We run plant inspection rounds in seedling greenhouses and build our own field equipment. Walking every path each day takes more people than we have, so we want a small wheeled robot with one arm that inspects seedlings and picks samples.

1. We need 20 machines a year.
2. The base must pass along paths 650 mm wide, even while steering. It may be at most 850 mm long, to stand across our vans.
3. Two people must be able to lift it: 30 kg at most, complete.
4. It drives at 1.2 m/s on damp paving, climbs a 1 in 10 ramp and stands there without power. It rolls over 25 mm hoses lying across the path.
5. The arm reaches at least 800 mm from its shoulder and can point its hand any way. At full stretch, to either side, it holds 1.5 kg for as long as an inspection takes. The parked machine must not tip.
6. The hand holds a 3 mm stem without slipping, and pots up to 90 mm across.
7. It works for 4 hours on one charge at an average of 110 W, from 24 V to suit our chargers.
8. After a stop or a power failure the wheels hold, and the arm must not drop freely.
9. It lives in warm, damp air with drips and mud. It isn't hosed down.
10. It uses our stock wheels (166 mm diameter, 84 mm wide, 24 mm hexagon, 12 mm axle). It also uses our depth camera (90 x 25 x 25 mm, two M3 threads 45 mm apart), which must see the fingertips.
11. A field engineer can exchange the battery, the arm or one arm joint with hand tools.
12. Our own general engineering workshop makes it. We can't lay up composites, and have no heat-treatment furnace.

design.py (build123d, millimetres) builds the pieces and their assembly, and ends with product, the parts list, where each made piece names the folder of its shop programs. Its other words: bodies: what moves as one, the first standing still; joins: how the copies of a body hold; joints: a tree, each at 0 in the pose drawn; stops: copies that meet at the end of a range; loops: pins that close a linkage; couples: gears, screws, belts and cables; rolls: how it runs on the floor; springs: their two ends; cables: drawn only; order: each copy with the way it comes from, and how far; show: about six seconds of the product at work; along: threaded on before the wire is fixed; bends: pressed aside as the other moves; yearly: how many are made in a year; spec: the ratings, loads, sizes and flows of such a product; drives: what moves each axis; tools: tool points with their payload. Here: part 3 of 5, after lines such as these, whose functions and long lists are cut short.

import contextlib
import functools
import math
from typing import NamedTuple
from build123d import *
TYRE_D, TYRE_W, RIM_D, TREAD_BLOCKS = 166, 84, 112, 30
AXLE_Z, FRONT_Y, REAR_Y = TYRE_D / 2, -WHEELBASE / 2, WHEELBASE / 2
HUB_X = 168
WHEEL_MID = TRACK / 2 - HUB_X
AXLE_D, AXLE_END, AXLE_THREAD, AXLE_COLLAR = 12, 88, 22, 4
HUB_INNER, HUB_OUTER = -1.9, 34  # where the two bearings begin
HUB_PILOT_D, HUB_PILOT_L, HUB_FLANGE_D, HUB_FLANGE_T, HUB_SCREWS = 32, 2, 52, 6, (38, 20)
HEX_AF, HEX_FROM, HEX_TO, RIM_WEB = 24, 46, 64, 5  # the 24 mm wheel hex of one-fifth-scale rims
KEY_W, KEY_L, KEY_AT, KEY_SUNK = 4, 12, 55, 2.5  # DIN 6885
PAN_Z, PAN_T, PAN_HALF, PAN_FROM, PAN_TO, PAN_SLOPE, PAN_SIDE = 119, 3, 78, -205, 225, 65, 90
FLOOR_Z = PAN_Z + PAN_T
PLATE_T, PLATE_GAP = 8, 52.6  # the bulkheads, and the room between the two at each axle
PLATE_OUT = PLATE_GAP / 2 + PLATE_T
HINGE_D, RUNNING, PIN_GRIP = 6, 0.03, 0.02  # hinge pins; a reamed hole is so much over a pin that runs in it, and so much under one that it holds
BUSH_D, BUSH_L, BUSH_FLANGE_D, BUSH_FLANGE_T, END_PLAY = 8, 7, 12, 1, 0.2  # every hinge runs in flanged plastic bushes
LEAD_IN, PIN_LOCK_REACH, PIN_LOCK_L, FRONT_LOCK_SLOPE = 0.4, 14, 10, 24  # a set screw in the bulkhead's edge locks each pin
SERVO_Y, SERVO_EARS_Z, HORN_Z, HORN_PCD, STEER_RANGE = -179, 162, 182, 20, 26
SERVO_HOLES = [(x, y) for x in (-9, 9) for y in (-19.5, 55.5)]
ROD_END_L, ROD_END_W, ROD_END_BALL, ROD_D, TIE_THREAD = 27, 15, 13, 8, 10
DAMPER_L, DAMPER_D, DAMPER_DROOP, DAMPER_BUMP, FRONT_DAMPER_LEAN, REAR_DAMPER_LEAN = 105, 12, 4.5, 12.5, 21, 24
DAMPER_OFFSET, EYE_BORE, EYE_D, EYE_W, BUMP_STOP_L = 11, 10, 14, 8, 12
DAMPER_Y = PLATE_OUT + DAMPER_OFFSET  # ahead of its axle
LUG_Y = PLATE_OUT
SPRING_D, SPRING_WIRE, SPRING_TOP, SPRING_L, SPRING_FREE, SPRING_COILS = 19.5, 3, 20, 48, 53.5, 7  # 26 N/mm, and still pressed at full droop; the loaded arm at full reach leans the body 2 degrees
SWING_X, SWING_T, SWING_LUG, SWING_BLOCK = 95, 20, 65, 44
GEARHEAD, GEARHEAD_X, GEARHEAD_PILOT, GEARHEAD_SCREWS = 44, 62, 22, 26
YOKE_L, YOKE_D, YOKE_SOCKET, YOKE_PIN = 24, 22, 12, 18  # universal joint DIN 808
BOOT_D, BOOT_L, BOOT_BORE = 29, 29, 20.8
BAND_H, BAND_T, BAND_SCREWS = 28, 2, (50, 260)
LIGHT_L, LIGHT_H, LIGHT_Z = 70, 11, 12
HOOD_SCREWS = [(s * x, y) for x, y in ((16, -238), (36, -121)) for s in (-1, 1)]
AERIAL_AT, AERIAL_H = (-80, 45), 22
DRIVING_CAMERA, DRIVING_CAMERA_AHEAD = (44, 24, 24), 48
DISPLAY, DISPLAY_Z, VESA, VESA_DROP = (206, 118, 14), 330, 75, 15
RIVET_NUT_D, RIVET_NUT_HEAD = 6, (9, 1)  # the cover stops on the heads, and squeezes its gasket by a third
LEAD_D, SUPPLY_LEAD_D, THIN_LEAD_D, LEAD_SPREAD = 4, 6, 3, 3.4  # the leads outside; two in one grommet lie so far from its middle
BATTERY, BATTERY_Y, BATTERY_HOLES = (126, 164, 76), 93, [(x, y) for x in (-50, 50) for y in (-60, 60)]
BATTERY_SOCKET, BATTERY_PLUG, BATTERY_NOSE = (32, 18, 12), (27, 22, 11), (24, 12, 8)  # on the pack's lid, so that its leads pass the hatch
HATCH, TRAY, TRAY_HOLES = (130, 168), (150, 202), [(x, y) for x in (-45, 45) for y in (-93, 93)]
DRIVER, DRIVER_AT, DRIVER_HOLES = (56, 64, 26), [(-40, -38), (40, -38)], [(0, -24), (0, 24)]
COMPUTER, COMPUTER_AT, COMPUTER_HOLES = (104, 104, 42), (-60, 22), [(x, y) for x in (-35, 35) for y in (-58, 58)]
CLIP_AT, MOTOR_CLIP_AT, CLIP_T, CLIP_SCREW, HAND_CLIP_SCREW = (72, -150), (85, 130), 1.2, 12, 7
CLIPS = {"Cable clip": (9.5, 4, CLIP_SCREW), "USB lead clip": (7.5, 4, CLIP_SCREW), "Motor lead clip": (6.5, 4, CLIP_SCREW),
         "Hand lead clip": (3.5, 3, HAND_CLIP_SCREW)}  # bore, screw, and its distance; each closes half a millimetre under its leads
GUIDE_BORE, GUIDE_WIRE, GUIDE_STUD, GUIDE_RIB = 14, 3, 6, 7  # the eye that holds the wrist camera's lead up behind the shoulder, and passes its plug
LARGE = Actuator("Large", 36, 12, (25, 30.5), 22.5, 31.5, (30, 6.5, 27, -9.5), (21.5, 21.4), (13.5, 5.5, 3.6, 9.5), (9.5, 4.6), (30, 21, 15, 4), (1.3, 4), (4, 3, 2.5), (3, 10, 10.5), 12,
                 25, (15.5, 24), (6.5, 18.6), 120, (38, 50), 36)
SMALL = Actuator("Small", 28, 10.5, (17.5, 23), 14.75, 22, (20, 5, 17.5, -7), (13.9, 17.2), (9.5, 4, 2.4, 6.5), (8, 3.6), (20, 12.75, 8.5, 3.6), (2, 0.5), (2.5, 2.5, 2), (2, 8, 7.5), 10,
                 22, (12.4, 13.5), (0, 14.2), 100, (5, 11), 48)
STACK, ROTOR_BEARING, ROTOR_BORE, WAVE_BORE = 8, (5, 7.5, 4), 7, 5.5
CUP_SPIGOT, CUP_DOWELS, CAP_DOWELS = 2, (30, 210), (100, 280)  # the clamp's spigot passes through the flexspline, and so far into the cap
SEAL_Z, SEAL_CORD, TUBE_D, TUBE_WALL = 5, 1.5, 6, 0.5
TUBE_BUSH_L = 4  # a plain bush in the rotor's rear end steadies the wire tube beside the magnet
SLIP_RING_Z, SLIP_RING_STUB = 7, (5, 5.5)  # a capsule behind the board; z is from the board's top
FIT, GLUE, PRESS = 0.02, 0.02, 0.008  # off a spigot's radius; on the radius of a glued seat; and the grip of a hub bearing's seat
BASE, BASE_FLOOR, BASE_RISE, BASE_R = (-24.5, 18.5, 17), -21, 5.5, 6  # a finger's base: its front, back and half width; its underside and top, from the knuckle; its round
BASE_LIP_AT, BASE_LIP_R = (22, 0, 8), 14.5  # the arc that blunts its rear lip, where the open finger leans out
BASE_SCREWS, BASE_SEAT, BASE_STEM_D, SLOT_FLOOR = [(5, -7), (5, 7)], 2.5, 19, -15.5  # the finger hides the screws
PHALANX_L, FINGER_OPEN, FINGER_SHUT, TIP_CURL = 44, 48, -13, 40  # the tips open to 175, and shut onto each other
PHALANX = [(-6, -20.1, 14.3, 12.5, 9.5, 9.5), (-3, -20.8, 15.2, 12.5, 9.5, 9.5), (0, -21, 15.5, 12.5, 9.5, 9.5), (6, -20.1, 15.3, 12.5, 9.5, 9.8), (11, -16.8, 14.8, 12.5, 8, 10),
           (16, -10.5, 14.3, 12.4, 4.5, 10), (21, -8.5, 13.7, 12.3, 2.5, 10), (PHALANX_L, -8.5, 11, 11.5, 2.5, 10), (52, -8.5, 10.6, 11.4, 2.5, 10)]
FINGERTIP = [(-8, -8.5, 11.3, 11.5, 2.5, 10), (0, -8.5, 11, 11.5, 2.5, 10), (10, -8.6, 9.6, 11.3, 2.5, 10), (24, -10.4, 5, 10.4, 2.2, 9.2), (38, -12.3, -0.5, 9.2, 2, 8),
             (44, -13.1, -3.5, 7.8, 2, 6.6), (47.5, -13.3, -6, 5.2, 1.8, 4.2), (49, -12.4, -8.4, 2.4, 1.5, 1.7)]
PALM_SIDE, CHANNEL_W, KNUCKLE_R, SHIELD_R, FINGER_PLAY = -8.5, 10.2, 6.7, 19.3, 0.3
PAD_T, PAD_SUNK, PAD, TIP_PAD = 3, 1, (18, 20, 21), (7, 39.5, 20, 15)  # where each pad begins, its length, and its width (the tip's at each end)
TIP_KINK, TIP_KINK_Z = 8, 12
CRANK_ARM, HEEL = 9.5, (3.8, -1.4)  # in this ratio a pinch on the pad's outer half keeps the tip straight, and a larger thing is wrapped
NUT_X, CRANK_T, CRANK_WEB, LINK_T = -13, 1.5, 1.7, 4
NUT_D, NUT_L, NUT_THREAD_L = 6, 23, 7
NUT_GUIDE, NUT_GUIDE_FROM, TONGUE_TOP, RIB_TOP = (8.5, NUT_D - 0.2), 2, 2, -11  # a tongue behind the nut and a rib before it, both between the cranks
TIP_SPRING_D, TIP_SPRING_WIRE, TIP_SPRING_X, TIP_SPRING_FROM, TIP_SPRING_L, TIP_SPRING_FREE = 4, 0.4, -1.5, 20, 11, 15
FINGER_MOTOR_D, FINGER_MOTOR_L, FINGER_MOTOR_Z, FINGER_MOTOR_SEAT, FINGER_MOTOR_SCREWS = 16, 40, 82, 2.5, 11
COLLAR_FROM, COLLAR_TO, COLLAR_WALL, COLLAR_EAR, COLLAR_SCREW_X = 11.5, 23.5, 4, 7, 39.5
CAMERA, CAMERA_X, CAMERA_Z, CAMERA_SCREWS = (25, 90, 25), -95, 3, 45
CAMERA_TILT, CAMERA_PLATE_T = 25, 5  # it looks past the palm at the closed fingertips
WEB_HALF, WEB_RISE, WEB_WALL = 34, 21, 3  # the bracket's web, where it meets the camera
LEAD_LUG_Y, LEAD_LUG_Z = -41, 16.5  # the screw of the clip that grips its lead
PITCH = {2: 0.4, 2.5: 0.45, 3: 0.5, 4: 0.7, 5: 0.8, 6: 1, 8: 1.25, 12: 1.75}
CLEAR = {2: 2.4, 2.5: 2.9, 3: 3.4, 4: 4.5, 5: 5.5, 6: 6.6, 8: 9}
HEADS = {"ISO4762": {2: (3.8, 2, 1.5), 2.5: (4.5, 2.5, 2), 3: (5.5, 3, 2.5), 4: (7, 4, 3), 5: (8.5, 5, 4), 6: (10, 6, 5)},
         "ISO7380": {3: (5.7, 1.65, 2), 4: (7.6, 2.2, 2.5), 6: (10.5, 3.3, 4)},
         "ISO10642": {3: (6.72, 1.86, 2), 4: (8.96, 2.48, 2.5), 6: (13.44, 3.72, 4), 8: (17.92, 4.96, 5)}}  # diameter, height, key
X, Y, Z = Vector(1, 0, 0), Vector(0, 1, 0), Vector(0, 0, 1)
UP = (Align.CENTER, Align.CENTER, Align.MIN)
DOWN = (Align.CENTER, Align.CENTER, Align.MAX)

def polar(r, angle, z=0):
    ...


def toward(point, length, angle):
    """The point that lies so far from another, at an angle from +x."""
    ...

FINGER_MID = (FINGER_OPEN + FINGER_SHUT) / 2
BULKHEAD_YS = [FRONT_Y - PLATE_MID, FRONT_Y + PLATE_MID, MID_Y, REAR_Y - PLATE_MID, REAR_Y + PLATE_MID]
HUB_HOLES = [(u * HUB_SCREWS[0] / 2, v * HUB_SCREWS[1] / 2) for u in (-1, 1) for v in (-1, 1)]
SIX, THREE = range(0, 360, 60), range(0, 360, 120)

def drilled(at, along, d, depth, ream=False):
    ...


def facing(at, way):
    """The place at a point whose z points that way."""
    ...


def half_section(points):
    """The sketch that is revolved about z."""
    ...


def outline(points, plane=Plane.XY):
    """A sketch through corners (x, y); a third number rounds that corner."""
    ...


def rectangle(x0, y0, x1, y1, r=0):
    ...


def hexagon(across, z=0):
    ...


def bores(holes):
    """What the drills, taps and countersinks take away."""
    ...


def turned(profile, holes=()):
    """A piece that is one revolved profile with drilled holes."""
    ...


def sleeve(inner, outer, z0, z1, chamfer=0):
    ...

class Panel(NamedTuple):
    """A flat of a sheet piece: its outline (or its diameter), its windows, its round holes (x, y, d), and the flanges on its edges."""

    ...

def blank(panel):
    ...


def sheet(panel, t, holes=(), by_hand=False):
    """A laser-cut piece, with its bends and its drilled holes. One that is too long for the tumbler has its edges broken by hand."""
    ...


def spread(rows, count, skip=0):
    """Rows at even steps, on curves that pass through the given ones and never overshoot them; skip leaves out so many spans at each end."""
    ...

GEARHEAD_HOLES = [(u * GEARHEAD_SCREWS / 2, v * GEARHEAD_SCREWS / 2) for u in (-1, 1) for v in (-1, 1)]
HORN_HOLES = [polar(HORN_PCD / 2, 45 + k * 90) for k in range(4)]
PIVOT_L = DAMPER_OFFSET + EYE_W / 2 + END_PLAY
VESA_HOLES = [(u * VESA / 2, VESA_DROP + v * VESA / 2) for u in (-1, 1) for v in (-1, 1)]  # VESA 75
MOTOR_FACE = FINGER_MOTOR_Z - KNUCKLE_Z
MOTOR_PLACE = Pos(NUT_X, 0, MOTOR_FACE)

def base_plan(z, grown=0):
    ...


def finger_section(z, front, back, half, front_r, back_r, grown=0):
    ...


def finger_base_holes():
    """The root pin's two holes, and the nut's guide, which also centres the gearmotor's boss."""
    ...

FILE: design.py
def make_finger_base():
    """The collar in which a finger hinges. Its stem carries the gearmotor, and guides the nut."""
    widest = max(PHALANX, key=lambda row: row[2])
    slot = finger_section(*widest, FINGER_PLAY + 0.1)
    with BuildPart() as base:
        extrude(base_plan(BASE_FLOOR), 45)
        split(bisect_by=Plane(Rot(0, FINGER_MID, 0) * Pos(0, 0, BASE_RISE)), keep=Keep.BOTTOM)
        fillet(base.faces().sort_by(Axis.Z)[-1].edges(), BASE_R)
        chamfer(base.faces().sort_by(Axis.Z)[0].edges(), 0.5)
        extrude(Pos(0, 0, SLOT_FLOOR) * slot, 40, mode=Mode.SUBTRACT)
        extrude(Rot(0, FINGER_OPEN, 0) * slot, 30, mode=Mode.SUBTRACT)
        with Locations(BASE_LIP_AT):
            Cylinder(BASE_LIP_R, 2 * BASE[2], rotation=(90, 0, 0), mode=Mode.SUBTRACT)
        with Locations((NUT_X, 0, MOTOR_FACE)):
            Cylinder(BASE_STEM_D / 2, BASE_FLOOR - MOTOR_FACE + 1, align=UP)
        with Locations((NUT_X + NUT_GUIDE_FROM, 0, SLOT_FLOOR)):  # the tongue takes the nut's side load with the finger open,
            Box(*NUT_GUIDE, TONGUE_TOP - SLOT_FLOOR, align=(Align.MIN, Align.CENTER, Align.MIN))
        with Locations((NUT_X - NUT_GUIDE_FROM, 0, SLOT_FLOOR)):  # and the rib in a pinch
            Box(*NUT_GUIDE, RIB_TOP - SLOT_FLOOR, align=(Align.MAX, Align.CENTER, Align.MIN))
        with Locations(MOTOR_PLACE):
            with Locations(*[(0, s * FINGER_MOTOR_SCREWS / 2, FINGER_MOTOR_SEAT) for s in (-1, 1)]):
                Cylinder(CLEAR[2] / 2, FINGER_MOTOR_SEAT, align=DOWN, mode=Mode.SUBTRACT)
        reach = FINGER_MOTOR_SCREWS / 2 + 2.1  # room for the motor's screws
        extrude(MOTOR_PLACE * outline(rectangle(-2.1, -reach, 2.1, reach, 2.1), Plane.XY.offset(FINGER_MOTOR_SEAT)), SLOT_FLOOR - MOTOR_FACE - FINGER_MOTOR_SEAT, mode=Mode.SUBTRACT)
        with Locations(*[(x, y, BASE_FLOOR + BASE_SEAT) for x, y in BASE_SCREWS]):
            Cylinder(CLEAR[3] / 2, BASE_SEAT, align=DOWN, mode=Mode.SUBTRACT)
            Cylinder(3, 30, align=UP, mode=Mode.SUBTRACT)
        add(bores(finger_base_holes()), mode=Mode.SUBTRACT)
    return base.part


def finger_nut_profile():
    """z is 0 at its cross pin."""
    return [(1.5, -NUT_L), (NUT_D / 2, -NUT_L, 0.4), (NUT_D / 2, 2.5, 0.4), (1.6, 2.5), (1.6, NUT_THREAD_L - NUT_L), (1.5, NUT_THREAD_L - NUT_L - 0.06)]


def finger_nut_holes():
    return [drilled((0, NUT_D / 2, 0), -Y, 2 - PIN_GRIP, NUT_D + 1, ream=True)]


def make_finger_nut():
    return turned(finger_nut_profile(), finger_nut_holes())


CRANK_PIN = toward((0, 0), CRANK_ARM, -FINGER_MID)


def finger_crank_panel():
    """The nut's pin runs in its closed slot, whose outer end stops the finger fully open. The controller finds its datum there, at a quarter of the current."""
    x, y = CRANK_PIN
    end = NUT_X / math.cos(math.radians(FINGER_OPEN - FINGER_MID)) - 1
    tip = end - CRANK_WEB
    return Panel([(tip, -3.4, 2.8), (NUT_X + 1, -4.8, 6), (0, -4.8, 10), (x + 2.4, y - 2.6, 2.3), (x + 2.4, y + 2.6, 2.3), (0, 4.8, 10), (NUT_X + 1, 4.8, 6), (tip, 3.4, 2.8)],
                 [rectangle(end, -1.05, NUT_X + 1.6, 1.05, 1)])


def finger_crank_holes():
    return [drilled((0, 0, CRANK_T), -Z, 3 + RUNNING, CRANK_T + 1, ream=True), drilled((*CRANK_PIN, CRANK_T), -Z, 2 - PIN_GRIP, CRANK_T + 1, ream=True)]


def make_finger_crank():
    return sheet(finger_crank_panel(), CRANK_T, finger_crank_holes())


LINK_ENDS = [(CRANK_ARM, 0), (HEEL[0], PHALANX_L + HEEL[1])]


def finger_link_panel():
    """Pushes the fingertip's heel; its lug seats the spring that keeps the tip straight."""
    (x0, y0), (x1, y1) = LINK_ENDS
    lug, root = TIP_SPRING_X - TIP_SPRING_D / 2, x0 + (x1 - x0) * TIP_SPRING_FROM / y1 - 2.2
    return Panel([(x0 - 1.9, y0 - 2.3, 1.9), (x0 + 2.5, y0 - 2.3, 1.9), (x1 + 1.9, y1 + 2.2, 1.9), (x1 - 2.4, y1 + 2.2, 1.9), (root, TIP_SPRING_FROM, 1),
                  (lug, TIP_SPRING_FROM, 0.5), (lug, TIP_SPRING_FROM - 4, 1), (root + 0.7, TIP_SPRING_FROM - 5, 1)])


def finger_link_holes():
    return [drilled((x, y, LINK_T), -Z, 2 + RUNNING, LINK_T + 1, ream=True) for x, y in LINK_ENDS]


def make_finger_link():
    return sheet(finger_link_panel(), LINK_T, finger_link_holes())


FINGER_HALF, TIP_BOSS_W = PHALANX[0][3], CHANNEL_W - 2 * FINGER_PLAY
CREASE = toward((0, 0), 30, 180 + TIP_CURL / 2)  # each phalanx is cut back by half of the curl
PAD_PLACE = Pos(PALM_SIDE + PAD_SUNK, 0, PAD[0]) * Rot(0, -90, 0)
TIP_PAD_PLACE = Pos(PALM_SIDE, 0, TIP_KINK_Z) * Rot(0, -TIP_KINK - 90, 0) * Pos(TIP_PAD[0] - TIP_KINK_Z, 0, -PAD_SUNK)


def across_finger(x, z, d, ream=True, depth=2 * FINGER_HALF + 1):
    return drilled((x, FINGER_HALF, z), -Y, d, depth, ream)


def finger_phalanx_holes():
    """Two pivots, and the two holes through which the link's pins are driven."""
    ways = [across_finger(x, z, 2.4, False, FINGER_HALF - 3) for x, z in LINK_ENDS]
    return [across_finger(0, 0, 3 + RUNNING), across_finger(0, PHALANX_L, 3), *ways]


def make_finger_phalanx():
    """A closed sleeve round the link, with a shield over the cranks. Its end faces stop the fingertip straight and curled."""
    spring, link = TIP_SPRING_X - TIP_SPRING_D / 2 - 0.7, CRANK_ARM + 3.2
    channel = [(0, -10), (link, -10), (link, 4), (KNUCKLE_R + 0.9, PHALANX_L - 6), (KNUCKLE_R, PHALANX_L), (0.8, PHALANX_L), (0.8, TIP_SPRING_FROM + 6), (spring, TIP_SPRING_FROM + 6),
               (spring, 6), (PALM_SIDE - 3, 6), (PALM_SIDE - 3, 0), (0, 0)]
    with BuildPart() as phalanx:
        loft([finger_section(*row) for row in spread(PHALANX, 22)])
        with BuildSketch(Plane.XZ):  # all that lies beyond the ears
            with Locations((0, PHALANX_L)):
                Polygon(CREASE, (0, 0), (30, 0), (30, 20), (-30, 20), align=None)
                Circle(KNUCKLE_R, mode=Mode.SUBTRACT)
        extrude(amount=20, both=True, mode=Mode.SUBTRACT)
        with BuildSketch(Plane.XZ):
            Circle(SHIELD_R)
            Polygon((0, -20), (0, 6), (-20, 6), (-20, -20), align=None, mode=Mode.INTERSECT)
            add(outline(channel))
            with Locations((0, PHALANX_L)):
                Circle(KNUCKLE_R + FINGER_PLAY)
        extrude(amount=CHANNEL_W / 2, both=True, mode=Mode.SUBTRACT)
        with Locations((TIP_SPRING_X, 0, TIP_SPRING_FROM)):
            Cylinder(TIP_SPRING_D / 2 + 0.5, TIP_SPRING_L, align=UP, mode=Mode.SUBTRACT)
        extrude(PAD_PLACE * outline(rectangle(-0.2, -20, PAD[1] + 0.2, 20)), 10, mode=Mode.SUBTRACT)
        add(bores(finger_phalanx_holes()), mode=Mode.SUBTRACT)
    return phalanx.part


def fingertip_holes():
    return [drilled((x, TIP_BOSS_W / 2, z), -Y, d, TIP_BOSS_W + 1, ream=True) for (x, z), d in (((0, 0), 3 + RUNNING), (HEEL, 2))]

def make_fingertip():
    """Its drum fills the knuckle, straight or curled."""
    with BuildPart() as tip:
        loft([finger_section(*row) for row in spread(FINGERTIP, 26)])
        with BuildSketch(Plane.XZ):
            Polygon((CREASE[0], -CREASE[1]), (-30, -20), (30, -20), (30, 0), (0, 0), align=None)
        extrude(amount=20, both=True, mode=Mode.SUBTRACT)
        for s in (-1, 1):  # room for the phalanx's ears
            with Locations(facing(Y * (s * TIP_BOSS_W / 2), Y * s)):
                Cylinder(KNUCKLE_R + FINGER_PLAY, 20, align=UP, mode=Mode.SUBTRACT)
        Cylinder(KNUCKLE_R, TIP_BOSS_W, rotation=(90, 0, 0))
        extrude(outline([(-1.5, -3), (-5.5, -10), (10, -10), (10, 0), (KNUCKLE_R + 0.3, 0), (KNUCKLE_R + 0.3, 2.6), (-1.5, 2.6)], Plane.XZ), LINK_T / 2 + FINGER_PLAY, both=True, mode=Mode.SUBTRACT)
        extrude(TIP_PAD_PLACE * outline(rectangle(-0.2, -20, TIP_PAD[1] + 10, 20)), 10, mode=Mode.SUBTRACT)
        add(bores(fingertip_holes()), mode=Mode.SUBTRACT)
    return tip.part


def finger_pad_panel():
    _, length, width = PAD
    return Panel(rectangle(0, -width / 2, length, width / 2, 3))


def make_finger_pad():
    return sheet(finger_pad_panel(), PAD_T)


def fingertip_pad_panel():
    _, length, root, tip = TIP_PAD
    return Panel([(0, -root / 2, 3), (length, -tip / 2, 7), (length, tip / 2, 7), (0, root / 2, 3)])


def make_fingertip_pad():
    return sheet(fingertip_pad_panel(), PAD_T)


def make_fingertip_spring():
    return turned(sleeve(TIP_SPRING_D / 2 - TIP_SPRING_WIRE, TIP_SPRING_D / 2, 0, TIP_SPRING_L))


COLLAR_MID, COLLAR_H = (COLLAR_FROM + COLLAR_TO) / 2, COLLAR_TO - COLLAR_FROM
CAMERA_PLACE = Pos(CAMERA_X, 0, CAMERA_Z) * Rot(0, CAMERA_TILT, 0)
HAND_CLIP = Location(Plane((0, LEAD_LUG_Y, LEAD_LUG_Z + HAND_CLIP_SCREW), x_dir=-Z, z_dir=-Y))


def make_camera_bracket():
    """A slit collar round the hand's root, which runs out into a broad web that carries the depth camera. A lug takes the clip that grips the camera's lead."""
    near, back, collar = CAMERA[0] / 2 + 0.5, -CAMERA_PLATE_T, SMALL.link + COLLAR_WALL
    on_camera = lambda x, z: tuple((CAMERA_PLACE * Pos(x, 0, z)).position)[::2]
    side = [(0, COLLAR_FROM), (0, COLLAR_TO), (-collar - 4, COLLAR_TO, 20), on_camera(near, WEB_RISE), on_camera(near, 0), on_camera(-CAMERA[0] / 2, 0), on_camera(-CAMERA[0] / 2, back),
            (*on_camera(near, back), 4), (-collar, COLLAR_FROM, 6)]
    pocket = [(-collar - 2, COLLAR_TO - WEB_WALL - 1, 2), (*on_camera(near + WEB_WALL + 1, WEB_RISE - WEB_WALL), 2), on_camera(near + WEB_WALL + 1, -20), (-collar - 2, -20)]
    with BuildPart() as bracket:
        extrude(outline(side, Plane.XZ), collar + 1, both=True)
        far = on_camera(-CAMERA[0] / 2, back)[0] - 0.5
        extrude(outline([(0, -collar + 0.1), (0, collar - 0.1), (far, WEB_HALF, 8), (far, -WEB_HALF, 8)]), 40, both=True, mode=Mode.INTERSECT)
        for s in (-1, 1):  # two pockets, with a rib between them
            extrude(outline(pocket, Plane.XZ.offset(s * WEB_WALL / 2)), WEB_HALF - 1.5 * WEB_WALL, dir=Y * -s, mode=Mode.SUBTRACT)
        with Locations((0, 0, COLLAR_MID)):
            Cylinder(collar, COLLAR_H)
            with Locations((COLLAR_SCREW_X - 2, 0)):
                Box(13, 2 * COLLAR_EAR, COLLAR_H)
            with Locations((0, LEAD_LUG_Y)):
                Box(10, 10, COLLAR_H, align=(Align.CENTER, Align.MIN, Align.CENTER))
        with Locations(HAND_CLIP * Pos(HAND_CLIP_SCREW, 0)):
            Cylinder(2, 5.5, align=DOWN, mode=Mode.SUBTRACT)
        Cylinder(SMALL.link, 2 * COLLAR_TO, align=UP, mode=Mode.SUBTRACT)
        revolve(half_section([(0, COLLAR_TO - 0.7), (SMALL.link - 0.1, COLLAR_TO - 0.7), (SMALL.link + 1, COLLAR_TO + 0.4), (0, COLLAR_TO + 0.4)]), Axis.Z, mode=Mode.SUBTRACT)
        with Locations((0, 0, COLLAR_FROM)):  # clear of the wrist's ring
            Cylinder(SMALL.link + 2.5, 20, align=DOWN, mode=Mode.SUBTRACT)
        with Locations((COLLAR_SCREW_X - 4, 0, COLLAR_MID)):
            Box(24, 2, 20, mode=Mode.SUBTRACT)
        holes = [drilled((CAMERA_PLACE * Pos(0, s * CAMERA_SCREWS / 2)).position, -CAMERA_PLACE.z_axis.direction, 3.6, CAMERA_PLATE_T + 1) for s in (-1, 1)]
        add(bores(holes + [drilled((COLLAR_SCREW_X, COLLAR_EAR, COLLAR_MID), -Y, 3.6, 2 * COLLAR_EAR + 1)]), mode=Mode.SUBTRACT)
    return bracket.part


# ---------------------------------------------------------------- bought parts: fasteners, bearings and seals

def make_screw(standard, m, length):
    d, k, key = HEADS[standard][m]
    head = {"ISO4762": [(m / 2, 0), (d / 2, 0), (d / 2, k, 0.1 * k), (0, k)], "ISO10642": [(m / 2, -k), (d / 2, 0), (0, 0)],
            "ISO7380": [(m / 2, 0), (d / 2, 0), (d / 2, 0.2 * k), (0.4 * d, 0.68 * k), (0.26 * d, k), (0, k)]}[standard]
    with BuildPart() as screw:
        revolve(half_section([(0, -length), (m / 2, -length, 0.6 * PITCH[m]), *head]), Axis.Z)
        extrude(hexagon(key, head[-1][1]), -0.55 * k, mode=Mode.SUBTRACT)
    return screw.part


def make_shoulder_screw(length):
    """ISO 7379, 6 mm with an M5 thread."""
    with BuildPart() as screw:
        revolve(half_section([(0, -9.5), (2.5, -9.5, 0.5), (2.5, -2.4), (1.93, -2.4), (1.93, 0), (3, 0, 0.18), (3, length), (5, length), (5, length + 4.5, 0.4), (0, length + 4.5)]), Axis.Z)
        extrude(hexagon(3, length + 4.5), -2.4, mode=Mode.SUBTRACT)
    return screw.part


def make_set_screw(m, length, key):
    with BuildPart() as screw:
        revolve(half_section([(0, -length), (m / 2, -length, 0.12 * m), (m / 2, 0), (0, 0)]), Axis.Z)
        extrude(hexagon(key), -0.39 * length, mode=Mode.SUBTRACT)
    return screw.part


def make_pivot_bush():
    """z is 0 under its flange."""
    bore = HINGE_D / 2 + RUNNING
    return turned([(bore, -BUSH_L), (BUSH_D / 2, -BUSH_L, 0.4), (BUSH_D / 2, 0), (BUSH_FLANGE_D / 2, 0), (BUSH_FLANGE_D / 2, BUSH_FLANGE_T), (bore, BUSH_FLANGE_T, 0.3)])


def make_tube_bush():
    return turned(sleeve(TUBE_D / 2 + RUNNING, ROTOR_BORE / 2, 0, TUBE_BUSH_L, 0.15))


def make_rivet_nut():
    """The collar that folds up behind the sheet is left out"""
    (head, t), r = RIVET_NUT_HEAD, RIVET_NUT_D / 2
    return turned([(2.1, t), (head / 2, t), (head / 2, 0), (r, 0), (r, -10, 0.4), (2, -10), (2, -5.5), (2.1, -5.5)])


def make_pin(d, length):
    return turned([(0, 0), (d / 2, 0, d / 10), (d / 2, length, d / 10), (0, length)])


def make_knurled_pin(d, length):
    """The knurl on its last end bites into plastic; it is drawn as a band at its mean diameter"""
    r, knurl = d / 2, length - 1.15 * d
    return turned([(0, 0), (r, 0, d / 10), (r, knurl), (r + 0.04, knurl + 0.2), (r + 0.04, length, d / 10), (0, length)])


SPRING_PIN_WALL, SPRING_PIN_CHAMFER, SPRING_PIN_SLOT = 0.8, 0.75, 0.48


def make_spring_pin(d, length):
    with BuildPart() as pin:
        with Locations((0, 0, -length / 2)):
            Cylinder(d / 2, length)
            chamfer(pin.edges().filter_by(GeomType.CIRCLE), SPRING_PIN_CHAMFER, 0.5 * SPRING_PIN_WALL)
            Cylinder(d / 2 - SPRING_PIN_WALL, length, mode=Mode.SUBTRACT)
        with Locations((0, -d / 2, -length / 2)):
            Box(SPRING_PIN_SLOT, d, length, mode=Mode.SUBTRACT)
    return pin.part


def make_nut(m, across, height, collar=0):
    with BuildPart() as nut:
        extrude(hexagon(across), height)
        if collar:
            revolve(half_section([(0, height), (0.47 * across, height), (0.4 * across, collar), (0, collar)]), Axis.Z)
        Cylinder(m / 2, 4 * height, mode=Mode.SUBTRACT)
    return nut.part


def make_standoff(m, across, length, stud=0):
    """Without a stud it is tapped at both ends."""
    with BuildPart() as standoff:
        extrude(hexagon(across), length)
        Cylinder(m / 2, stud or 2 * m, align=DOWN if stud else UP, mode=Mode.ADD if stud else Mode.SUBTRACT)
        with Locations((0, 0, length)):
            Cylinder(m / 2, 2 * m, align=DOWN, mode=Mode.SUBTRACT)
    return standoff.part


def make_sleeve(bore, d, z0, z1):
    """A washer, spacer, insert or bearing ring."""
    return turned(sleeve(bore / 2, d / 2, z0, z1))


def make_clinch_nut():
    return turned([(2, -0.9), (2.7, -0.9), (2.7, 0), (3.95, 0), (3.95, 2), (2, 2)])


def make_key():
    with BuildPart() as key:
        with BuildSketch():
            SlotOverall(KEY_L, KEY_W)
        extrude(amount=KEY_W)
    return key.part


def raceway(bore, outer, width, play=0):
    """The inner ring's outside, with the groove in which the balls or rollers run. Bore and outer are radii."""
    rim, deep = bore + 0.32 * (outer - bore) + play, 0.2 * (outer - bore)
    return [(rim, 0), (rim, width / 2 - deep), (rim - deep, width / 2), (rim, width / 2 + deep), (rim, width)]


def make_inner_ring(bore, outer, width):
    return turned([(bore, 0, 0.2), *raceway(bore, outer, width), (bore, width, 0.2)])


def make_outer_ring(bore, outer, width):
    """With its balls or rollers and its seals"""
    return turned([(outer, width, 0.2), (outer, 0, 0.2), *raceway(bore, outer, width, 0.05)])


def make_seal(a):
    with BuildPart() as seal:
        Torus(a.bearing[0] + SEAL_CORD / 2, SEAL_CORD / 2)
    return seal.part


def make_grommet(hole, d, panel, leads=()):
    """With leads (x, d) it is solid, and slit to close tightly on each; the slits aren't drawn"""
    bore, neck, lip = (0, hole / 2 + 0.7, hole / 2 + 1.5) if leads else (hole / 2 - 3, hole / 2 + 0.15, hole / 2 + 0.9)
    profile = [(bore, 2), (d / 2, 2, 0.8), (d / 2, 0), (neck, 0), (neck, -panel), (lip, -panel), (lip, -panel - 2, 1.2), (bore, -panel - 2)]
    return turned(profile, [drilled((x, 0, 2), -Z, lead, panel + 5) for x, lead in leads])


SUPPLY_LEADS, CAMERA_LEADS = [(LEAD_SPREAD, SUPPLY_LEAD_D), (-LEAD_SPREAD, LEAD_D)], [(-LEAD_SPREAD, LEAD_D), (LEAD_SPREAD, THIN_LEAD_D)]


# ---------------------------------------------------------------- bought parts: running gear

RIM_FROM, RIM_TO = WHEEL_MID - TYRE_W / 2, WHEEL_MID + TYRE_W / 2


def make_tyre():
    r, seat = TYRE_D / 2, RIM_D / 2
    with BuildPart() as tyre:
        revolve(outline([(seat, RIM_FROM + 3), (seat + 4, RIM_FROM + 3), (seat + 4, RIM_FROM, 1), (r, RIM_FROM, 12), (r, RIM_TO, 12), (seat + 4, RIM_TO, 1), (seat + 4, RIM_TO - 3), (seat, RIM_TO - 3)], Plane.XZ), Axis.Z)
        for z in (-20, 0, 20):
            revolve(half_section(sleeve(r - 1.5, r + 1, WHEEL_MID + z - 1, WHEEL_MID + z + 1)), Axis.Z, mode=Mode.SUBTRACT)
        for side, start in ((-1, 0), (1, 180 / TREAD_BLOCKS)):
            with Locations((0, 0, WHEEL_MID + side * TYRE_W / 4)):
                with PolarLocations(r, TREAD_BLOCKS, start):
                    Box(2.4, 2, TYRE_W / 2, mode=Mode.SUBTRACT)
    return tyre.part


def make_rim():
    seat, web = RIM_D / 2, HEX_TO + RIM_WEB
    with BuildPart() as rim:
        revolve(half_section([(seat - 2.5, RIM_FROM), (seat + 4, RIM_FROM), (seat + 4, RIM_FROM + 3), (seat, RIM_FROM + 3), (seat, RIM_TO - 3), (seat + 4, RIM_TO - 3), (seat + 4, RIM_TO),
                              (seat - 5, RIM_TO), (seat - 5, RIM_TO - 6), (20, RIM_TO - 10), (17, web), (AXLE_D / 2 + 0.1, web), (AXLE_D / 2 + 0.1, HEX_FROM + 4), (20, HEX_FROM + 4),
                              (24, RIM_TO - 16), (seat - 2.5, RIM_TO - 12)]), Axis.Z)
        extrude(hexagon(HEX_AF + 0.1), HEX_TO, mode=Mode.SUBTRACT)
        with BuildSketch():
            with PolarLocations(38, 8):
                SlotOverall(22, 16)
        extrude(amount=RIM_TO + 1, mode=Mode.SUBTRACT)
    return rim.part


PISTON, CUP_T = (30, 34), 3


def damper_eye():
    return Rot(90, 0, 0) * turned(sleeve(EYE_BORE / 2 + RUNNING, EYE_D / 2, -EYE_W / 2, EYE_W / 2, 0.5))


def make_damper_body():
    """z runs from the upper eye to the lower."""
    r, top, foot, neck = DAMPER_D / 2, PISTON[0] - DAMPER_BUMP, PISTON[1] + DAMPER_DROOP, EYE_BORE / 2 + 0.5
    with BuildPart() as body:
        revolve(half_section([(0, neck), (3.5, neck), (3.5, 8), (r + 1, 9, 1), (r + 1, SPRING_TOP - 4), (SPRING_D / 2, SPRING_TOP - 4, 0.5), (SPRING_D / 2, SPRING_TOP),
                              (r, SPRING_TOP), (r, foot + 5, 1), (2.03, foot + 5), (2.03, foot), (r - 2, foot), (r - 2, top), (0, top)]), Axis.Z)
        add(damper_eye())
    return body.part


def make_damper_rod():
    r, seat, neck = DAMPER_D / 2 - 2.03, SPRING_TOP + SPRING_L + CUP_T, DAMPER_L - EYE_BORE / 2 - 0.5
    with BuildPart() as rod:
        revolve(half_section([(0, PISTON[0]), (r, PISTON[0]), (r, PISTON[1]), (2, PISTON[1]), (2, seat), (4, seat), (3, neck), (0, neck)]), Axis.Z)
        with Locations((0, 0, DAMPER_L)):
            add(damper_eye())
    return rod.part


def make_bump_stop():
    """On the damper's rod, inside the spring; it takes the last 3 mm of the stroke."""
    foot = SPRING_TOP + SPRING_L - 3
    return turned([(2, foot - BUMP_STOP_L), (4.5, foot - BUMP_STOP_L, 1), (5.5, foot, 0.5), (2, foot)])


def make_spring_cup():
    """Slotted, to slip over the rod behind the spring."""
    with BuildPart() as cup:
        revolve(half_section([(2.05, -3), (DAMPER_D / 2, -3, 0.5), (DAMPER_D / 2, 0), (SPRING_D / 2, 0), (SPRING_D / 2, CUP_T, 1), (2.05, CUP_T)]), Axis.Z)
        Box(SPRING_D, 4.1, 10, align=(Align.MIN, Align.CENTER, Align.CENTER), mode=Mode.SUBTRACT)
    return cup.part


def make_rod_end():
    """x runs along the shank, z along the pin."""
    with BuildPart() as end:
        Cylinder(9, 5)
        revolve(facing((0, 0, 0), X) * half_section([(0, 7), (2.4, 7), (4, 14), (4, ROD_END_L), (2.5, ROD_END_L), (2.5, ROD_END_L - 12), (0, ROD_END_L - 12)]), Axis.X)
        Sphere(ROD_END_BALL / 2 + 0.03, mode=Mode.SUBTRACT)
    return end.part


def make_rod_end_ball():
    with BuildPart() as ball:
        Sphere(ROD_END_BALL / 2)
        Cylinder(4, ROD_END_W)
        Cylinder(2.52, ROD_END_W, mode=Mode.SUBTRACT)
    return ball.part


def make_servo_case():
    """z is 0 under its ears."""
    top = HORN_Z - SERVO_EARS_Z - 6
    with BuildPart() as case:
        extrude(outline(rectangle(-15, -15, 15, 51, 3), Plane.XY.offset(top)), -52)
        extrude(blank(Panel(rectangle(-15, -24, 15, 60, 3), (), [(x, y, CLEAR[4]) for x, y in SERVO_HOLES])), 3)
        with Locations((0, 0, top)):
            Cylinder(4.03, 10, align=DOWN, mode=Mode.SUBTRACT)
    return case.part


def make_servo_disc():
    return turned([(0, -16), (4, -16), (4, -5), (13, -5), (13, 0), (0, 0)], [drilled(p, -Z, 3, 6) for p in HORN_HOLES])


GEARMOTOR_H, SHAFT_END = 120, SWING_X - GEARHEAD_X - YOKE_SOCKET - 0.5


def make_gearmotor():
    """z runs along the output shaft from the mounting face; planetary stage, motor, brake and encoder stand upright."""
    half = GEARHEAD / 2
    with BuildPart() as motor:
        Box(GEARHEAD, GEARHEAD, GEARHEAD, align=DOWN)
        fillet(motor.edges().filter_by(Axis.Z), 4)
        Cylinder(GEARHEAD_PILOT / 2, 4, align=UP)
        column = [(0, half - 1), (21, half - 1), (21, 55), (20, 55), (20, 57), (21, 57), (21, 98), (18, 98), (18, GEARMOTOR_H, 2), (0, GEARMOTOR_H)]
        revolve(facing((0, 0, -half), Y) * half_section(column), Axis((0, 0, -half), Y))
        add(bores([drilled((0, 0, 4), -Z, AXLE_D + 0.04, 24)] + [drilled((x, y, 0), -Z, 4, 10) for x, y in GEARHEAD_HOLES]), mode=Mode.SUBTRACT)
    return motor.part


def make_gearmotor_shaft():
    r = AXLE_D / 2 - FIT
    return turned([(0, -20), (r, -20), (r, SHAFT_END, 0.5), (0, SHAFT_END)], [drilled((0, r, SWING_X - GEARHEAD_X - YOKE_PIN), -Y, 4, AXLE_D + 1)])


def make_yoke(ears):
    """z is 0 at the joint's centre; the shaft's pin runs along y, and the ears stand so many degrees from it."""
    with BuildPart() as yoke:
        extrude(outline([(-5, -5, 4.9), (5, -5, 4.9), (5, 9), (-5, 9)], Plane.XZ.rotated((0, 0, ears))), YOKE_D / 2, both=True)
        Cylinder(YOKE_D / 2, 20, mode=Mode.INTERSECT)
        Box(YOKE_D, 11.2, 20, rotation=(0, 0, ears), mode=Mode.SUBTRACT)
        revolve(half_section([(0, 8), (YOKE_D / 2, 8), (YOKE_D / 2, YOKE_L, 0.5), (AXLE_D / 2, YOKE_L, 0.5), (AXLE_D / 2, YOKE_SOCKET), (0, YOKE_SOCKET)]), Axis.Z)
        across = polar(1, 90 + ears)
        add(bores([drilled(across * YOKE_D / 2, -across, 5.06, YOKE_D + 1), drilled((0, YOKE_D / 2, YOKE_PIN), -Y, 4, YOKE_D + 1)]), mode=Mode.SUBTRACT)
    return yoke.part


def make_boot():
    """Its two lips are stretched by a twentieth onto the yokes, and keep the grease in."""
    r, top, end, wall = BOOT_BORE / 2, BOOT_D / 2, BOOT_L / 2, 1.8
    half = [(r, end), (r + wall, end), (r + wall, end - 3), (top, end - 6)], [(top - wall, end - 6.5), (r, end - 3.5)]
    mirrored = lambda points: [(x, -z) for x, z in points[::-1]]
    return turned(half[0] + mirrored(half[0]) + mirrored(half[1]) + half[1])


def make_cross():
    with BuildPart() as cross:
        Box(11.1, 11.1, 7)
        Cylinder(2.5, YOKE_D - 1, rotation=(90, 0, 0))
        Cylinder(2.5, YOKE_D - 1, rotation=(0, 90, 0))
    return cross.part


# ---------------------------------------------------------------- bought parts: the arm's drives

CUP_WALL = 0.4


def make_circular_spline(a):
    """Only the six holes that take screws are drawn"""
    r, width, screws, seat = a.spline
    return turned(sleeve(a.cup[0] + 0.05, r - 0.01, seat - width, seat, 0.2), [drilled(polar(screws, t, seat), -Z, CLEAR[a.screws[1]], width + 1) for t in SIX])


def make_flexspline(a):
    """Its boss is drilled to order for the cap's screws and dowels."""
    r, mouth, (boss, bore, thick, screws), end = a.cup[0], a.spline[3] - a.spline[1], a.boss, a.cup_end
    profile = [(r - CUP_WALL, mouth), (r, mouth), (r, end - 0.5), (boss, end - 0.5), (boss, end), (bore, end), (bore, end - thick), (boss, end - thick), (boss, end - 1), (r - CUP_WALL, end - 1)]
    dowels = [drilled(polar(a.dowel[2], t, end), -Z, a.dowel[0] + RUNNING, thick + 1) for t in CUP_DOWELS]
    return turned(profile, dowels + [drilled(polar(screws, t, end), -Z, CLEAR[a.screws[0]], thick + 1) for t in SIX])


def set_screw_z(a):
    return a.hub_end + a.hub[1] / 2


def make_wave_generator(a):
    """Its hub is bored to order for the hollow rotor shaft."""
    r, top, mouth = a.cup[0] - CUP_WALL - 0.05, a.spline[3], a.spline[3] - a.spline[1]
    return turned([(WAVE_BORE, a.hub_end), (a.hub[0], a.hub_end), (a.hub[0], mouth), (r, mouth), (r, top, 0.3), (WAVE_BORE, top)], [drilled((a.hub[0], 0, set_screw_z(a)), -X, 2.5, a.hub[0] - 4)])


def make_stator(a):
    r, gap, _, ends = a.motor
    low, high = a.stack_end, a.stack_end + STACK
    return turned([(gap + 0.25, low), (gap + 0.75, low), (gap + 0.75, low - ends), (r - 1.5, low - ends, 1), (r - 1.5, low), (r, low), (r, high), (r - 1.5, high),
                   (r - 1.5, high + ends, 1), (gap + 0.75, high + ends), (gap + 0.75, high), (gap + 0.25, high)])


def make_rotor(a):
    return turned(sleeve(a.motor[2], a.motor[1] - 0.25, a.stack_end - 2, a.stack_end + STACK + 2))


def make_slip_ring_stator(a):
    """z is 0 at the face from which the rotor stands out."""
    (d, length), bore = a.slip_ring, SLIP_RING_STUB[0] / 2 + RUNNING
    return turned([(bore, 0), (d / 2, 0, 0.3), (d / 2, length, 0.5), (0, length), (0, length - 2), (bore, length - 2)])


def make_slip_ring_rotor(a):
    (d, stub), end = SLIP_RING_STUB, a.slip_ring[1] - 2.1
    return turned([(0, -stub), (d / 2, -stub, 0.4), (d / 2, end), (0, end)])


SPINDLE_L = 23.5


def make_finger_gearmotor():
    r = FINGER_MOTOR_D / 2
    profile = [(0, -FINGER_MOTOR_L), (r, -FINGER_MOTOR_L, 0.6), (r, 0), (3, 0), (3, 2), (1.53, 2), (1.53, -6), (0, -6)]
    return turned(profile, [drilled((0, s * FINGER_MOTOR_SCREWS / 2, 0), -Z, 2, 4) for s in (-1, 1)])


def make_finger_spindle():
    return turned([(0, -6), (1.5, -6), (1.5, SPINDLE_L, 0.3), (0, SPINDLE_L)])


# ---------------------------------------------------------------- bought parts: supply, controls and sensors

def tapped_box(size, holes):
    """A case with M4 threads in its underside."""
    w, d, h = size
    with BuildPart() as case:
        extrude(outline(rectangle(-w / 2, -d / 2, w / 2, d / 2, 4)), h)
        add(bores([drilled((x, y, 0), Z, 4, 8) for x, y in holes]), mode=Mode.SUBTRACT)
    return case.part


BATTERY_MOUTH = Pos(0, BATTERY[1] / 2 - BATTERY_SOCKET[1] - 14, BATTERY[2] + BATTERY_SOCKET[2] / 2)
FROM_MOUTH = (Align.CENTER, Align.MIN, Align.CENTER)


def make_battery():
    with BuildPart() as battery:
        add(tapped_box(BATTERY, BATTERY_HOLES))
        with Locations(BATTERY_MOUTH):
            Box(*BATTERY_SOCKET, align=FROM_MOUTH)
            Box(*BATTERY_NOSE, align=FROM_MOUTH, mode=Mode.SUBTRACT)
    return battery.part


def make_battery_plug():
    """It goes in along y."""
    with BuildPart() as plug:
        Box(*BATTERY_PLUG, align=(Align.CENTER, Align.MAX, Align.CENTER))
        Box(BATTERY_NOSE[0] + 0.04, BATTERY_NOSE[1] - 0.5, BATTERY_NOSE[2] + 0.04, align=FROM_MOUTH)
        fillet(plug.edges().filter_by(Axis.Y).group_by(SortBy.LENGTH)[-1], 2)
    return plug.part


def make_wheel_driver():
    return tapped_box(DRIVER, DRIVER_HOLES)


def make_computer():
    """A finned case on a foot plate, which stands out at both ends for its screws and passes its heat to the deck."""
    (w, d, h), reach = COMPUTER, COMPUTER_HOLES[-1][1] + 5
    with BuildPart() as computer:
        extrude(outline(rectangle(-w / 2, -d / 2, w / 2, d / 2, 4)), h)
        extrude(blank(Panel(rectangle(10 - w / 2, -reach, w / 2 - 10, reach, 4), (), [(x, y, CLEAR[4]) for x, y in COMPUTER_HOLES])), 3)
        with Locations((0, 0, h)):
            with GridLocations(8, 0, 11, 1):
                Box(5, d, 8, align=DOWN, mode=Mode.SUBTRACT)
    return computer.part


def clip_rise(name):
    return CLIPS[name][0] / 2 + CLIP_T


def make_cable_clip(name):
    """The leads run along y, and the screw is at +x."""
    (bore, m, screw), r = CLIPS[name], clip_rise(name)
    with BuildPart() as clip:
        extrude(outline(rectangle(0, -5, screw + m + 1, 5)), 2 * CLIP_T)
        with Locations((0, 0, r)):
            Cylinder(r, 10, rotation=(90, 0, 0))
            Cylinder(bore / 2, 10, rotation=(90, 0, 0), mode=Mode.SUBTRACT)
        add(bores([drilled((screw, 0, 2 * CLIP_T), -Z, m + 0.4, 4)]), mode=Mode.SUBTRACT)
    return clip.part


GUIDE_RISE = 2.5 + (GUIDE_BORE + GUIDE_WIRE) / 2


def make_lead_guide():
    """The lead runs along y."""
    with BuildPart() as guide:
        revolve(half_section([(0, -GUIDE_STUD), (2, -GUIDE_STUD, 0.4), (2, 0), (4, 0), (4, 3.5, 0.8), (0, 3.5)]), Axis.Z)
        with Locations((0, 0, GUIDE_RISE)):
            Torus((GUIDE_BORE + GUIDE_WIRE) / 2, GUIDE_WIRE / 2, rotation=(90, 0, 0))
    return guide.part


def make_display():
    w, h, t = DISPLAY
    with BuildPart() as display:
        extrude(outline(rectangle(-w / 2, -h / 2, w / 2, h / 2, 5)), t)
        extrude(outline(rectangle(10 - w / 2, 8 - h / 2, w / 2 - 10, h / 2 - 8), Plane.XY.offset(t)), -0.8, mode=Mode.SUBTRACT)
        add(bores([drilled((x, y, 0), Z, 4, 7) for x, y in VESA_HOLES]), mode=Mode.SUBTRACT)
    return display.part


def make_aerial():
    return turned([(0, -9), (3.175, -9), (3.175, 0), (5, 0), (5, 8), (4, 9), (3.5, AERIAL_H, 1.5), (0, AERIAL_H)])


def make_light_bar():
    """y runs along it; z is 0 at the band's outside."""
    with BuildPart() as bar:
        extrude(outline(rectangle(0.2 - LIGHT_H / 2, 0.2 - LIGHT_L / 2, LIGHT_H / 2 - 0.2, LIGHT_L / 2 - 0.2, 1.5), Plane.XY.offset(-0.5)), BAND_T + 0.5)
        extrude(outline(rectangle(-LIGHT_H / 2 - 2, -LIGHT_L / 2 - 3, LIGHT_H / 2 + 2, LIGHT_L / 2 + 3, 2), Plane.XY.offset(BAND_T)), 8)
    return bar.part


def make_driving_camera():
    """Its foot shares the hood's two front screws; y is 0 at these."""
    w, d, h = DRIVING_CAMERA
    with BuildPart() as camera:
        extrude(outline(rectangle(-w / 2, 0, w / 2, h, 3), Plane.XZ.offset(DRIVING_CAMERA_AHEAD)), -d)
        extrude(blank(Panel(rectangle(-w / 2, d - DRIVING_CAMERA_AHEAD - 4, w / 2, 6, 1), (), [(x, 0, CLEAR[4]) for x, _ in HOOD_SCREWS[:2]])), 2)
        revolve(facing((0, -DRIVING_CAMERA_AHEAD, h / 2), -Y) * half_section([(0, -1), (7, -1), (7, 4), (5.5, 4), (5.5, 2.5), (0, 3.5)]), Axis((0, 0, h / 2), Y))
    return camera.part


def make_depth_camera():
    """It looks along z, and has two M3 threads in its back."""
    w, length, depth = CAMERA
    with BuildPart() as camera:
        with BuildSketch():
            SlotOverall(length, w, rotation=90)
        extrude(amount=depth)
        fillet(camera.faces().sort_by(Axis.Z)[0].edges(), 4)
        with BuildSketch(Plane.XY.offset(depth)):
            SlotOverall(length - 3, w - 3, rotation=90)
        extrude(amount=-1.5, mode=Mode.SUBTRACT)
        add(bores([drilled((0, s * CAMERA_SCREWS / 2, 0), Z, 3, 4) for s in (-1, 1)]), mode=Mode.SUBTRACT)
    return camera.part


def make_depth_camera_window():
    w, length, depth = CAMERA
    with BuildPart() as window:
        with BuildSketch(Plane.XY.offset(depth - 1.5)):
            SlotOverall(length - 3, w - 3, rotation=90)
        extrude(amount=1.3)
        with Locations(*[(0, y, depth - 0.6) for y in (-32, -17, 12, 33)]):
            Cylinder(4, 1, align=UP, mode=Mode.SUBTRACT)
    return window.part


def make_panel_socket(d):
    """A flange on the panel, a threaded body behind it, and a thread for the plug."""
    return turned([(0, -10), (d / 2, -10), (d / 2, 0), (d / 2 + 2, 0), (d / 2 + 2, 4, 0.6), (d / 2 - 2, 4), (d / 2 - 2, -3), (0, -3)])


def make_socket_cap(d):
    """Screws into a socket that isn't in use, and seals on its flange."""
    return turned([(0, -2.5), (d / 2 - 2, -2.5, 0.4), (d / 2 - 2, 4), (d / 2 + 1, 4), (d / 2 + 1, 9, 0.8), (d / 2 - 2, 9), (d / 2 - 2, 7), (0, 7)])


def make_supply_socket():
    """Its pins are dead until the plug is on; the plug's nut goes over its thread."""
    return turned([(0, -10), (8, -10), (8, 0), (9.5, 0), (9.5, 3, 0.6), (6, 3), (6, 11, 0.4), (4.5, 11), (4.5, 3), (0, 3)])


PLUG_RISE, PLUG_ARM, SUPPLY_PLUG_RISE, SUPPLY_PLUG_ARM = 17, 16, 23, 22


def make_supply_plug():
    """The lead leaves along x. Its coupling nut is drawn in one with it"""
    top, arm = SUPPLY_PLUG_RISE, SUPPLY_PLUG_ARM
    with BuildPart() as plug:
        revolve(half_section([(0, 4), (4.4, 4), (4.4, 11), (6, 11), (6, 4), (7.5, 4), (7.5, 15), (7, 15), (7, top + 7, 2), (0, top + 7)]), Axis.Z)
        revolve(facing((0, 0, top), X) * half_section([(0, 0), (6.5, 0), (6.5, 12), (4.5, arm), (0, arm)]), Axis((0, 0, top), X))
    return plug.part


def make_angled_plug():
    """The lead leaves along x. Its coupling nut is drawn in one with it"""
    with BuildPart() as plug:
        revolve(half_section([(0, -2.5), (4, -2.5), (4, 4), (6.5, 4), (6.5, 11), (5.5, 11), (5.5, PLUG_RISE + 5.5, 2), (0, PLUG_RISE + 5.5)]), Axis.Z)
        revolve(facing((0, 0, PLUG_RISE), X) * half_section([(0, 0), (5, 0), (5, 9), (3.5, PLUG_ARM), (0, PLUG_ARM)]), Axis((0, 0, PLUG_RISE), X))
    return plug.part


def make_switch_body():
    return turned([(0, -32), (8, -32), (8, 0), (9.5, 0), (9.5, 2, 0.6), (6.1, 2), (6.1, -6), (0, -6)])


def make_switch_button():
    return turned([(0, -3), (6, -3), (6, 4, 0.6), (0, 4)])


STOP_RISE, STOP_DEEP, STOP_TRAVEL = 39, 47, 5


def make_stop_body():
    return turned([(0, -13), (11, -13), (11, 0), (14.75, 0), (14.75, 11, 1), (9.15, 11), (9.15, 10.2 - STOP_TRAVEL), (0, 10.2 - STOP_TRAVEL)])


def make_stop_head():
    with BuildPart() as head:
        revolve(outline([(0, 10.2), (9, 10.2), (9, 20), (20, 20, 1.5), (20, STOP_RISE, 9.5), (0, STOP_RISE)], Plane.XZ), Axis.Z)
    return head.part


def make_stop_contacts():
    with BuildPart() as contacts:
        extrude(outline(rectangle(-14.75, -14.75, 14.75, 14.75, 2), Plane.XY.offset(-9)), -10)
        Cylinder(11, 13, align=DOWN, mode=Mode.SUBTRACT)
        with Locations((-5, 0, -19), (5, 0, -19)):
            Box(9.7, 38, STOP_DEEP - 19, align=DOWN)
    return contacts.part


# ---------------------------------------------------------------- layout: where each copy sits, what it moves with, and how it goes in

AT, BODIES, ORDER = {}, {"chassis": []}, []
JOINS, JOINTS, STOPS, LOOPS, COUPLES, SPRINGS, BENDS, DRIVES, WHEELS = [], [], [], [], [], [], [], [], []
benches = [ORDER]

SCREWS = {"Pan screw, thread lock": ("ISO7380", 4, 12), "Foot screw, thread lock": ("ISO4762", 4, 20), "Post screw, thread lock": ("ISO10642", 6, 20),
          "Motor plate screw, thread lock": ("ISO4762", 4, 14), "Gearhead screw, thread lock": ("ISO10642", 4, 16), "Hub screw, thread lock": ("ISO4762", 4, 12),
          "Rod end screw, thread lock": ("ISO4762", 5, 25), "Bellcrank screw, thread lock": ("ISO4762", 3, 12), "Unit screw, nylon patch": ("ISO4762", 4, 8),
          "Belly screw, nylon patch": ("ISO7380", 4, 10), "Hood screw, nylon patch": ("ISO7380", 4, 10), "Display screw, nylon patch": ("ISO7380", 4, 8),
          "Board screw, nylon patch": ("ISO4762", 3, 6), "Seat screw, nylon patch": ("ISO10642", 3, 8), "Arm lock screw, nylon patch": ("ISO10642", 8, 20),
          "Large spline screw, thread lock": ("ISO4762", 3, 12), "Small spline screw, thread lock": ("ISO4762", 2.5, 10),
          "Large cup screw, thread lock": ("ISO4762", 4, 16), "Small cup screw, thread lock": ("ISO4762", 2.5, 16),
          "Large cap screw, thread lock": ("ISO4762", 2.5, 8), "Actuator screw, thread lock": ("ISO4762", 2, 8), "Finger motor screw, thread lock": ("ISO4762", 2, 5),
          "Pod screw, nylon patch": ("ISO4762", 3, 12), "Finger base screw, nylon patch": ("ISO4762", 3, 8), "Camera screw, nylon patch": ("ISO4762", 3, 8), "Collar screw": ("ISO4762", 3, 20),
          "Damper screw, thread lock": ("ISO7380", 6, 25), "Holder screw, nylon patch": ("ISO4762", 2, 18), "Cover screw, nylon patch": ("ISO7380", 4, 12),
          "Brace screw, thread lock": ("ISO4762", 4, 20), "Joint board screw, thread lock": ("ISO4762", 2, 10), "Adaptor screw, thread lock": ("ISO4762", 2, 6)}
SET_SCREWS = {"Set screw, thread lock": (2.5, 3, 1.3), "Encoder set screw, thread lock": (2, 3, 0.9), "Pin set screw, thread lock": (4, PIN_LOCK_L, 2)}  # thread, length, key

PINS = {"Inner hinge pin": (HINGE_D, 70), "Outer hinge pin": (HINGE_D, 28), "Swing pin": (HINGE_D, 20), "Yoke pin": (4, 20), "Finger root pin": (3, 32), "Finger knuckle pin": (3, 22),
        "Finger heel pin": (2, 10), "Finger crank pin": (2, 10), "Large dowel": LARGE.dowel[:2], "Small dowel": SMALL.dowel[:2]}


def xyz(v):
    return [round(c, 9) for c in v]


def spot(place, *point):
    return (place * Pos(*point)).position


def way(place, v):
    return spot(place, v) - place.position


def copy(name, place, body):
    AT.setdefault(name, []).append(place)
    BODIES.setdefault(body, []).append(f"{name}-{len(AT[name])}")
    return BODIES[body][-1]


def step(labels, direction=None, travel=0, **how):
    benches[-1].append({"put": list(labels), **({"from": xyz(direction), "travel": travel} if travel else {}), **how})
    return labels


def put(name, place, body, travel=0, side=Z, **how):
    """One copy, which comes from that side of its own."""
    return step([copy(name, place, body)], way(place, side), travel, **how)[0]


def put_all(name, places, body, travel, side=Z):
    """Several copies; those that come from one side go in at one step."""
    labels, rounds = [copy(name, place, body) for place in places], {}
    for label, place in zip(labels, places):
        rounds.setdefault(tuple(round(c, 6) for c in way(place, side)), []).append(label)
    for direction, some in rounds.items():
        step(some, direction, travel)
    return labels


def put_unit(place, parts, travel=0, side=Z):
    """The parts (name, body) of one bought unit."""
    return step([copy(name, place, body) for name, body in parts], way(place, side), travel)


def screw_in(name, places, body):
    return put_all(name, places, body, SCREWS[name][2] + 2)


def pin_in(name, middle, along, body, *tight):
    """A pin that goes in from that side, and is pressed into the copies named."""
    length = PINS[name][1]
    origin = length / 2 if name == "Yoke pin" else -length / 2  # a spring pin hangs from its origin
    pin = put(name, facing(middle + along * origin, along), body, length + 2)
    JOINS.extend([pin, other, "press"] for other in tight)
    return pin


def bushes_in(holder, body, middle, half, flanges):
    """Two bushes on one line, so far from its middle; flanges is 1 if these face outward, and -1 if inward."""
    places = [facing(middle + half * s, half * (s * flanges)) for s in (-1, 1)]
    JOINS.extend([bush, holder, "press"] for bush in put_all("Pivot bush", places, body, BUSH_L + 0.5))


def pin_locks_in(bulkhead, locks):
    lift = PIN_LOCK_REACH - HINGE_D / 2 - PIN_LOCK_L
    put_all("Pin set screw, thread lock", [bulkhead * facing(h.at + h.along * lift, -h.along) for h in locks], "chassis", PIN_LOCK_L + 4)


def bearing_in(name, place, inner_body, outer_body, travel, side=Z):
    return put_unit(place, [(f"{name} inner ring", inner_body), (f"{name} outer ring", outer_body)], travel, side)


@contextlib.contextmanager
def aside(name, direction=None, travel=0, **how):
    """What is built on the bench, and then goes in as one."""
    benches.append([])
    yield
    ORDER.append({"group": name, "steps": benches.pop()})
    step(["@" + name], direction, travel, **how)


def joint(name, on, at, axis, span=None, kind="hinge", moves=None, **more):
    JOINTS.append({"name": name, "type": kind, "on": on, "moves": moves or name, "at": xyz(at), "axis": xyz(axis), **({"range": [round(v, 2) for v in span]} if span else {}), **more})


def loop(first, second, at, axis, **more):
    LOOPS.append({"between": [first, second], "at": xyz(at), "axis": xyz(axis), **more})


def on_side(s, point, y):
    return Vector(s * point[0], y, point[1])


def strut(s, start, end, y):
    """On the left (s = 1) or right: x runs between two points (x, z), and y as the robot's."""
    run = on_side(s, end, y) - on_side(s, start, y)
    return Location(Plane(on_side(s, start, y), x_dir=run, z_dir=run.cross(Y)))


def outboard(s, x, y):
    """On an axle's line: z points outward and y up."""
    return Location(Plane((s * x, y, AXLE_Z), x_dir=Y * s, z_dir=X * s))


SIDES = {1: "left", -1: "right"}


def hub(s, y, carrier, wheel, axle_name):
    """A barrel with its bearings and axle, screwed to a knuckle or swing arm."""
    at = outboard(s, HUB_X, y)
    with aside(f"{wheel} hub", X * s, 70):
        barrel = put("Hub barrel", at, carrier)
        inner = bearing_in("Hub bearing", at * Pos(0, 0, HUB_INNER), wheel, carrier, 12, -Z)
        put("Bearing spacer", at, wheel, 40)
        outer = bearing_in("Hub bearing", at * Pos(0, 0, HUB_OUTER), wheel, carrier, 12)
        shaft = put(axle_name, at, wheel, 95, -Z)
        put("Axle key", at * Location(Plane((AXLE_D / 2 - KEY_SUNK, 0, KEY_AT), x_dir=Z, z_dir=X)), wheel, 6)
        put("Wheel hex", at, wheel, 50)
    screw_in("Hub screw, thread lock", [at * Pos(u, v, HUB_FLANGE_T) for u, v in HUB_HOLES], carrier)
    JOINS.extend([rings[1], barrel, "press"] for rings in (outer, inner))
    joint(wheel, carrier, at.position, X)
    return shaft


def wheel_on(s, y, wheel):
    at = outboard(s, HUB_X, y)
    WHEELS.append([wheel, put_unit(at, [("Tyre", wheel), ("Rim", wheel)], 80)[0]])
    put("Wheel washer", at * Pos(0, 0, HEX_TO + RIM_WEB), wheel, 35)
    put("Wheel nut", at * Pos(0, 0, HEX_TO + RIM_WEB + 2.5), wheel, 30)


def damper(s, axle_y, pivot, eye, tower, arm):
    """A coil-over damper from a bulkhead's tower to an arm; its piston ends the arm's travel."""
    y, name = axle_y - DAMPER_Y, arm.rsplit(" ", 2)[0] + " damper"
    at = strut(s, tower, eye, y) * Rot(0, 90, 0)
    rod, foot = f"{name} rod", SPRING_TOP + SPRING_L
    pivots = [(facing(on_side(s, point, axle_y - face), -Y), body) for point, face, body in ((tower, PLATE_OUT, "chassis"), (eye, LUG_Y, arm))]
    for place, body in pivots:
        put("Damper pivot", place, body, 20)
    with aside(name, path=[xyz(-Y * (EYE_W + 1.5)), xyz(X * (s * 150))]):
        *pair, rubber = put_unit(at, [("Damper body", name), ("Damper rod", rod), ("Damper bump stop", rod)])
        spring = put("Suspension spring", at * Pos(0, 0, SPRING_TOP), "chassis", 85)
        put("Spring cup", at * Pos(0, 0, foot), rod, 26, -X)
    for place, body in pivots:
        put("Damper washer", place * Pos(0, 0, PIVOT_L), body, 5)
        screw_in("Damper screw, thread lock", [place * Pos(0, 0, PIVOT_L + 1.6)], body)
    BENDS.append([rubber, pair[0]])
    a, b = math.dist(pivot, eye), math.dist(pivot, tower)
    opening = lambda length: math.degrees(math.acos((a * a + b * b - length * length) / (2 * a * b)))
    span = [opening(DAMPER_L) - opening(DAMPER_L + stroke) for stroke in (DAMPER_DROOP, -DAMPER_BUMP)]
    joint(arm, "chassis", on_side(s, pivot, axle_y), Y * -s, span)
    joint(name, "chassis", at.position, Y)
    joint(rod, name, at.position, way(at, Z), (-DAMPER_BUMP, DAMPER_DROOP), "slide")
    loop(rod, arm, on_side(s, eye, y), Y)
    STOPS.extend({"joint": arm, "at": round(end, 2), "between": pair} for end in span)
    SPRINGS.append({"copy": spring, "from": [name, xyz(spot(at, 0, 0, SPRING_TOP))], "to": [rod, xyz(spot(at, 0, 0, foot))]})


BULKHEAD_PLACES = [Pos(0, y + PLATE_T / 2) * Rot(90, 0, 0) for y in BULKHEAD_YS]


def frame():
    pan = put("Belly pan", Pos(0, 0, PAN_Z), "chassis")
    JOINS.extend([nut, pan, "press"] for nut in put_all("Clinch nut", [Pos(x, BATTERY_Y + y, FLOOR_Z) for x, y in TRAY_HOLES], "chassis", 4))
    names = ["Nose bulkhead", "Front bulkhead", "Mid bulkhead"] + ["Rear bulkhead"] * 2
    for name, at in zip(names, BULKHEAD_PLACES):
        put(name, at, "chassis", 120, Y)
